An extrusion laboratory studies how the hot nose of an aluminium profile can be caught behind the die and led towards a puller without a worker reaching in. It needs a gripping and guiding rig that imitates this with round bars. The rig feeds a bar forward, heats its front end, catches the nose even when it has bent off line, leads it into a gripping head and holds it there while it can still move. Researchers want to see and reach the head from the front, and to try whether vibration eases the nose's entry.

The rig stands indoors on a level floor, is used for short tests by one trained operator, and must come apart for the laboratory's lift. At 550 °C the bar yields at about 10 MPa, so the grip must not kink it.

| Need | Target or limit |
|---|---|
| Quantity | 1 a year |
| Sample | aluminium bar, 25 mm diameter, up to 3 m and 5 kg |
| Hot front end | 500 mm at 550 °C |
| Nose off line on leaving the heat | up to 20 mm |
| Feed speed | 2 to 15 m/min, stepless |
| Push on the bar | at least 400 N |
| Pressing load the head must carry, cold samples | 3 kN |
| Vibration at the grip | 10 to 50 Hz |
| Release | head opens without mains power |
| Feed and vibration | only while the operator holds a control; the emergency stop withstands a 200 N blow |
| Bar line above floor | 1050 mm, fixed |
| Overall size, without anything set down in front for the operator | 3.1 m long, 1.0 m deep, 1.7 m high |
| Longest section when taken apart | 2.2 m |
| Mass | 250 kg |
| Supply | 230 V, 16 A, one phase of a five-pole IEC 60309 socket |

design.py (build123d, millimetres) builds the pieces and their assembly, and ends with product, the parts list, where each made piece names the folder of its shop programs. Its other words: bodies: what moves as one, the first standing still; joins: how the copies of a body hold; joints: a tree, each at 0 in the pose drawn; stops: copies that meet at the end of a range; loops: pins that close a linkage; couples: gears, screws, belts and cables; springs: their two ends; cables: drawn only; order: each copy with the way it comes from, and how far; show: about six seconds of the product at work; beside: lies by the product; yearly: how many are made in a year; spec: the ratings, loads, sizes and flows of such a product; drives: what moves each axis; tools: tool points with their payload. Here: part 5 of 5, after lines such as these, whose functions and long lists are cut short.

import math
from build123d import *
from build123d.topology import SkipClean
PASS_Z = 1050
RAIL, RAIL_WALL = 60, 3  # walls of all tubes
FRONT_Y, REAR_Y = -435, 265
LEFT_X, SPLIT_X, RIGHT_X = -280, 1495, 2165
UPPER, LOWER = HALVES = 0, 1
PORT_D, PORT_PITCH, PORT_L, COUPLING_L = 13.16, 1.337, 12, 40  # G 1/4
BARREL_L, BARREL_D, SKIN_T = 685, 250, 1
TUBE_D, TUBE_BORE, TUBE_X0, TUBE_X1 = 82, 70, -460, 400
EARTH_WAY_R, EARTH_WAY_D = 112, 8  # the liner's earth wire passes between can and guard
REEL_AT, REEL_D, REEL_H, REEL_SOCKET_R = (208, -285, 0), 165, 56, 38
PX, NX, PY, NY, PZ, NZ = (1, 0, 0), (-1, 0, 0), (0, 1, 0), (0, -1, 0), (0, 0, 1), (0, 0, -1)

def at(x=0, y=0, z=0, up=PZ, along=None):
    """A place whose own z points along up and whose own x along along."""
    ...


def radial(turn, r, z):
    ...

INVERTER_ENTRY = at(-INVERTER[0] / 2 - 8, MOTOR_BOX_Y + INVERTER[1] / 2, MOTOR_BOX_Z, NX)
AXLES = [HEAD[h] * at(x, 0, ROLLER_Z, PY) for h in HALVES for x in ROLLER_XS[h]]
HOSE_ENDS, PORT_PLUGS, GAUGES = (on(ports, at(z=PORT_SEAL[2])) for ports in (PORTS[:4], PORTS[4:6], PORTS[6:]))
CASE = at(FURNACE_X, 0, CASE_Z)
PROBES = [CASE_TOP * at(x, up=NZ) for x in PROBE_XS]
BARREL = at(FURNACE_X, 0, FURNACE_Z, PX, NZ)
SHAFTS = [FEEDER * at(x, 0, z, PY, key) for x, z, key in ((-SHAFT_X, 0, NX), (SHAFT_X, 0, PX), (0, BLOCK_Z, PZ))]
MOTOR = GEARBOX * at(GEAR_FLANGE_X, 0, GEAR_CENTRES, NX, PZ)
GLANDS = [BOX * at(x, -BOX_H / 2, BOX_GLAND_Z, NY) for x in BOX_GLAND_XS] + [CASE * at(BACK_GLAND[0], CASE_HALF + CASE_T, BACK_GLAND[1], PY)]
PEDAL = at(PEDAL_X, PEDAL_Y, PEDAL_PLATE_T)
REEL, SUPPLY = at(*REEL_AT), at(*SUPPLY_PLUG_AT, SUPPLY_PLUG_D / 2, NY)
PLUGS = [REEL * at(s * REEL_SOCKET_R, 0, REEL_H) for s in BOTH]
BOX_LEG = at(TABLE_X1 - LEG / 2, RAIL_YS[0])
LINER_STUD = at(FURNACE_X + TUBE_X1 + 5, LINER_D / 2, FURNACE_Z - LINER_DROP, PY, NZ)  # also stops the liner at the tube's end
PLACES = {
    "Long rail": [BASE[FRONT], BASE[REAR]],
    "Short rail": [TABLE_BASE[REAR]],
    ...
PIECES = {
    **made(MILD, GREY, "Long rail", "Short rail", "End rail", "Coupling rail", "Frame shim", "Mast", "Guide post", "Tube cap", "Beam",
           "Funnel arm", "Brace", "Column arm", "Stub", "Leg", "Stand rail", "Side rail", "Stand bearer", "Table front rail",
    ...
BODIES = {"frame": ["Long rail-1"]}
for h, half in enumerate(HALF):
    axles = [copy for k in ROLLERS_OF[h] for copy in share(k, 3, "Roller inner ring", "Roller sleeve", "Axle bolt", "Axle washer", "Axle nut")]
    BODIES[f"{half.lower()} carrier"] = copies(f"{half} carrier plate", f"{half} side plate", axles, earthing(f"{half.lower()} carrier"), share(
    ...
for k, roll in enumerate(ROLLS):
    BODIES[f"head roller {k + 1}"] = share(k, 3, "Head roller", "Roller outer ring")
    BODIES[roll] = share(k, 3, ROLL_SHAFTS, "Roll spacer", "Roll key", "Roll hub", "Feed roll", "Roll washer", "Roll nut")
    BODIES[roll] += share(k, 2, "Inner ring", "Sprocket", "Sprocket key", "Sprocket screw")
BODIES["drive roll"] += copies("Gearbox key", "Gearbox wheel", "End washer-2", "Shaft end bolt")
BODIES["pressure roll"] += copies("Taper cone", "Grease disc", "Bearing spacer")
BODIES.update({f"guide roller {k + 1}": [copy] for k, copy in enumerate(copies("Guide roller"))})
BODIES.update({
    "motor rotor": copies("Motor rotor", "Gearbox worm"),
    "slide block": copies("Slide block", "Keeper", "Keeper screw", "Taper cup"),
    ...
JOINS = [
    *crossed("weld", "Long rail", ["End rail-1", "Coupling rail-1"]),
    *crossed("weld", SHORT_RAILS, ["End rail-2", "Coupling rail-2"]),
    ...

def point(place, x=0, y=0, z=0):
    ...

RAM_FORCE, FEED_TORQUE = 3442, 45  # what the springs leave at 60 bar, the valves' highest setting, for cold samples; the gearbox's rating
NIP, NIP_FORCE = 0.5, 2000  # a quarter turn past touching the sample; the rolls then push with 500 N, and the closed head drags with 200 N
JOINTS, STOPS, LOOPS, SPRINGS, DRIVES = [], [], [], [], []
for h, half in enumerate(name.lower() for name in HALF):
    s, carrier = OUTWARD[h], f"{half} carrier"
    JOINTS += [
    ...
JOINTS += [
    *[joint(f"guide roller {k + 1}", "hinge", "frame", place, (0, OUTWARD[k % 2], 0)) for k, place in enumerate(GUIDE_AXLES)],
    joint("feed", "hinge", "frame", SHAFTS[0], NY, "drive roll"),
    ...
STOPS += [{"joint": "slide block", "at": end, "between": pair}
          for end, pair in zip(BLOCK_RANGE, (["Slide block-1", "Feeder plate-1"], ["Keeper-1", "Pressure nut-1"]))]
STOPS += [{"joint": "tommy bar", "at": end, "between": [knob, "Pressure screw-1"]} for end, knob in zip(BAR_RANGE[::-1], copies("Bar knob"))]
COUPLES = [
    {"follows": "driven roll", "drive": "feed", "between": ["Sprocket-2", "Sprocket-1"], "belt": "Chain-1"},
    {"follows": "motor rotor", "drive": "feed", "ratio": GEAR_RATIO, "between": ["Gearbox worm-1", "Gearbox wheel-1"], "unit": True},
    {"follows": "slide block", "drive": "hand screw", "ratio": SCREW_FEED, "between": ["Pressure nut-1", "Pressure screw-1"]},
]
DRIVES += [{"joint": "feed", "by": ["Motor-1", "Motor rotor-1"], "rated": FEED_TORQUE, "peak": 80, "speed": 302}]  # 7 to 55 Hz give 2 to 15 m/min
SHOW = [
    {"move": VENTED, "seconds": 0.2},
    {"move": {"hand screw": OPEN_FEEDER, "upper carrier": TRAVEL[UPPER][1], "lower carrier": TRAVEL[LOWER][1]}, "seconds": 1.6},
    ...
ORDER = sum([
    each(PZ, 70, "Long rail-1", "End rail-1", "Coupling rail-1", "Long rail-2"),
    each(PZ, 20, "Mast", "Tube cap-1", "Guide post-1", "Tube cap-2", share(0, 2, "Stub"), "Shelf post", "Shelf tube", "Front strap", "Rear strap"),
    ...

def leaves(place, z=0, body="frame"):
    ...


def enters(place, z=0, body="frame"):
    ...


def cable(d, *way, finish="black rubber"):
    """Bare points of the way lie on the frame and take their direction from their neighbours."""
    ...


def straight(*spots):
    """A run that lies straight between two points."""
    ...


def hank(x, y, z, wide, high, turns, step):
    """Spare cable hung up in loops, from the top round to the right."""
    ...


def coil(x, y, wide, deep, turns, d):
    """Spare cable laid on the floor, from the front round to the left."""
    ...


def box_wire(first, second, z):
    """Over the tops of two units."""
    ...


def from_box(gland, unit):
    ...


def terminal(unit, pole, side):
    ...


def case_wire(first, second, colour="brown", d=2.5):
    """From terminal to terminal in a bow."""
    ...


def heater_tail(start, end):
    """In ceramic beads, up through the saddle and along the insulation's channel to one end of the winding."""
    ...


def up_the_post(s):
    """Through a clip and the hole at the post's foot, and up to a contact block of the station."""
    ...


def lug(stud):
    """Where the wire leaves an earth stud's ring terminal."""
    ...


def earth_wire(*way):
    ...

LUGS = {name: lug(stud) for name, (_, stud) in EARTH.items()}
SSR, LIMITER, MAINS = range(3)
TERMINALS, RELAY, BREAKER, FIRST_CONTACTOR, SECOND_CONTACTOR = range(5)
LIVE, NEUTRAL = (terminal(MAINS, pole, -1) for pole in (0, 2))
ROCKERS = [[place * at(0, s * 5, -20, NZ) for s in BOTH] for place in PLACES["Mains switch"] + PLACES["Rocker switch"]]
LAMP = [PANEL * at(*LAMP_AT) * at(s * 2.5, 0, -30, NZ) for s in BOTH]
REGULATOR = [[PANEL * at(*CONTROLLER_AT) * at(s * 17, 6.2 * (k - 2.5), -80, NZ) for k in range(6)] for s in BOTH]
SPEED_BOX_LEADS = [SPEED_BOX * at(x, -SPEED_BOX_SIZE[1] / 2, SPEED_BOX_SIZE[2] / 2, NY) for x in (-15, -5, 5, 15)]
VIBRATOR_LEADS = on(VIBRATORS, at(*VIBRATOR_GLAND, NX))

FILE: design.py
# Supply: 230 V 16 A (one phase of the room's five-pole socket; the plug is the isolator), through the terminals and the C16 breaker,
#   which also trips at 30 mA to earth. Every lead has an earth core. The box holds only switchgear, and loses 10 W.
# Safety rail, 24 V 0.1 A from the safety relay: stop button (2 NC), selector and foot switch (3 NO), by the station cable.
#   The relay holds two contactors in series and reads their mirror contacts, so the stop button cuts feeder, vibrators and furnace
#   even if one has welded. Letting the button out starts nothing; the start command is the selector, turned out of 0.
#   Two contacts of the foot switch feed the inverter's two safe torque off inputs, so the rolls have no torque
#   unless it is held. The third gives the inverter's run input and, by the enable lead, starts and stops the vibrators.
# Switched rail, 230 V 15 A. 5 A go by the hybrid cable, which also has the control cores, to the inverter (2.5 A out) on the motor (1.9 A).
#   10 A go to the reel, whose cord is run right out: the frequency controller (2 x 0.5 A) drives both vibrators (0.15 A each), and the
#   furnace takes 8.7 A through fuse, both rockers, limiter and solid state relay; each thermocouple has its own input.
# Earth: wires on studs of their own bond box, table, both base frames and both carriers; in the furnace, case, panel and liner.
# Hydraulics: each hand pump feeds one cylinder through a DN6 hose, 4 mm a stroke, up to its relief valve's setting, which its gauge shows;
#   with the release valve open, the springs draw the carrier back. The hoses are textile-braided and bend to R40;
#   their ends swivel, so that they screw in without twisting them.
CABLES = [
    cable(13, leaves(HOSE_ENDS[2], COUPLING_L), (-430, 135, 705), (-405, 150, 790), (-323, 160, 835), (-233, 175, 795), (-155, 160, 720),
          enters(HOSE_ENDS[LOWER], COUPLING_L)),
    cable(13, leaves(HOSE_ENDS[3], COUPLING_L), (-178, 236, 650), (-135, 240, 725), (-105, 165, 850), (-85, 105, 1000), (-95, 90, 1400), enters(HOSE_ENDS[UPPER], COUPLING_L)),
    cable(6, leaves(VIBRATOR_LEADS[UPPER], 0, "upper carrier"), (-165, 5, 1190), (-125, 25, 1235), (-72, 80, 1205), (-62, 90, 1000), (-64, 90, 680),
          (-130, 55, 598), (-205, -90, 566), (-262, -118, 560), (-360, -70, 604), enters(SPEED_BOX_LEADS[0])),
    cable(6, leaves(VIBRATOR_LEADS[LOWER], 0, "lower carrier"), (-172, 0, 912), (-130, 0, 850), (-72, -5, 775), (-72, 5, 640),
          (-135, 25, 594), (-205, -96, 562), (-262, -124, 556), (-352, -75, 600), enters(SPEED_BOX_LEADS[1])),
    cable(7, leaves(SPEED_BOX_LEADS[2]), (-368, -100, 606), (-348, -148, 525), (-302, -135, 351), (-262, -115, 190), (-200, -130, 100), (-180, -215, 40),
          (-160, -300, 40), (-125, -285, 126), (-25, -270, 165), (77, -272, 135), (145, -283, 125), enters(PLUGS[0], 38)),
    cable(8, leaves(terminal(MAINS, 1, 1), 4), leaves(GLANDS[-1], -15), leaves(GLANDS[-1], 28), (830, 212, 725), (738, 180, 665), (707, 170, 519), (715, 170, 332),
          (665, 150, 117), (674, -100, 80), (536, -200, 45), (340, -215, 50), (280, -268, 122), enters(PLUGS[1], 38)),
    cable(10, *from_box(0, TERMINALS), (2150, -340, 650), (2160, -255, 690), (2163, -250, 783), *hank(2245, -250, 783, 165, 165, 1.5, 12),
          *straight((2185, -215, 600), (2182, -215, 120)), (2200, -100, 8), enters(SUPPLY, 114)),
    cable(7, *from_box(1, RELAY), (2120, -385, 500), *hank(2147, -400, 258, 76, 240, 2.5, -10), (2070, -350, 85), (1950, -352, 22),
          *up_the_post(1)),
    cable(5, *from_box(2, RELAY), (2118, -345, 300), (2101, -335, 70), *straight((2102, -280, 3), (2102, 145, 3)), *straight((2045, 202, 3), (1660, 202, 3)),
          *straight((1565, 202, 64), (1430, 202, 64)), *straight((1335, 202, 3), (-150, 202, 3)), *straight((-212, 140, 3), (-212, -30, 3)), (-214, -100, 70),
          (-262, -105, 190), (-302, -125, 351), (-340, -138, 525), (-358, -95, 606), enters(SPEED_BOX_LEADS[3])),  # the enable lead
    cable(8, *from_box(3, SECOND_CONTACTOR), (2110, -330, 300), (2092, -325, 70), *straight((2095, -260, 4), (2095, 140, 4)), *straight((2040, 195, 4), (1660, 195, 4)),
          *straight((1565, 195, 65), (1430, 195, 65)), *straight((1335, 195, 4), (400, 195, 4)), (230, 60, 8), enters(REEL * at(0, REEL_D / 2, REEL_H / 2, PY))),
    cable(10, *from_box(4, SECOND_CONTACTOR), (2115, -260, 560), (2088, -110, 480), (2085, 70, 430), (2175, 190, 480), (2170, 275, 575), *hank(2131, 290, 506, 146, 155, 2.75, 11)[1:], (2060, 315, 640),
          (1972, 320, 760), (1888, 326, 860), enters(MOTOR * INVERTER_ENTRY)),
    cable(7, leaves(PEDAL * at(-30, -78, 11, NY)), leaves(PEDAL * at(-56, -102, 12, NX)), *coil(1634, -320, 96, 76, 3.75, 7)[::-1],
          *up_the_post(-1)),  # 1.2 m of lead keep the foot switch near the stop button
    *[box_wire(*run) for run in ((TERMINALS, BREAKER, 12), (BREAKER, RELAY, 18), (RELAY, FIRST_CONTACTOR, 24), (BREAKER, FIRST_CONTACTOR, 30),
                                 (FIRST_CONTACTOR, SECOND_CONTACTOR, 36), (RELAY, SECOND_CONTACTOR, 42), (TERMINALS, RELAY, 30))],
    case_wire(LIVE, ROCKERS[0][0]),
    case_wire(ROCKERS[0][1], ROCKERS[1][1]),
    case_wire(ROCKERS[1][1], REGULATOR[0][5]),
    case_wire(ROCKERS[1][0], terminal(LIMITER, 0, -1)),
    case_wire(terminal(LIMITER, 2, 1), terminal(SSR, 0, 1)),
    case_wire(terminal(SSR, 1, 1), LAMP[1], d=1.5),
    heater_tail(terminal(SSR, 1, 1), 1),
    heater_tail(NEUTRAL, 0),
    *[case_wire(NEUTRAL, end, "blue", 1.5) for end in (LAMP[0], REGULATOR[0][3], terminal(LIMITER, 0, 1))],
    *[case_wire(REGULATOR[1][pole], terminal(SSR, pole, -1), "red", 1.5) for pole in range(2)],
    *[case_wire(probe * at(z=22), end, "white") for probe, end in zip(PROBES, (terminal(LIMITER, 2, -1), REGULATOR[1][5]))],
    earth_wire(from_box(0, TERMINALS)[0], enters(LUGS["box inside"])),
    earth_wire(leaves(LUGS["box outside"]), enters(LUGS["leg top"])),
    earth_wire(leaves(LUGS["leg foot"]), (BOX_LEG * at(0, 45, 375)).position, enters(LUGS["stub"])),
    earth_wire(leaves(LUGS["table base"]), (SPLIT_X, REAR_Y + 5, RAIL / 4), enters(LUGS["base"])),
    earth_wire(leaves(LUGS["upper carrier"], 0, "upper carrier"), (-36, 135, PASS_Z + 160), enters(LUGS["upper arm"])),
    earth_wire(leaves(LUGS["lower carrier"], 0, "lower carrier"), (-38, 125, PASS_Z - 185), enters(LUGS["lower arm"])),
    earth_wire(leaves(terminal(MAINS, 1, 1), 4), (CASE * at(-165, 80, 50)).position, enters(LUGS["case"])),
    earth_wire(leaves(LUGS["floor"]), enters(LUGS["panel"])),
    earth_wire(leaves(lug(LINER_STUD)), (BARREL * at(32, 62, TUBE_X1 - 2)).position, enters(PLACES["Cover grommet"][0]),
               *[(BARREL * radial(turn, EARTH_WAY_R + 2, BARREL_L / 2 - deep)).position for turn, deep in ((75, 28), (45, 42), (15, 56))],
               enters(LUGS["hood"])),  # this one is nickel in a glass sleeve
]

product = {
    "name": "Gripping and guiding rig for hot extruded profiles",
    "yearly": 1,
    "pieces": PIECES,
    "bodies": BODIES,
    "joins": JOINS,
    "joints": JOINTS,
    "stops": STOPS,
    "loops": LOOPS,
    "couples": COUPLES,
    "springs": SPRINGS,
    "drives": DRIVES,
    "tools": [{"on": "Lower carrier plate-1", "at": [0, 0, PASS_Z], "payload_kg": 5}],
    "cables": CABLES,
    "order": ORDER,
    "show": SHOW,
    "beside": ["Cable reel-1", "Pedal plate-1"],
    "spec": {
        "grams": 213000,
        "volts": 230, "watts": 2600,
        "hot": {"Winding-1": 850, "Work tube-1": 750},  # takes 1.1 kW, and soaks 580 mm of the standing sample to 550 C
        "loads": [{"on": "Head roller-1", "newtons": RAM_FORCE, "way": list(PZ), "at": point(AXLES[0])},
                  {"on": "Feed roll-3", "newtons": NIP_FORCE, "way": list(PZ), "at": point(SHAFTS[2])}, {"joint": "feed", "newton_metres": FEED_TORQUE}],
    },
}
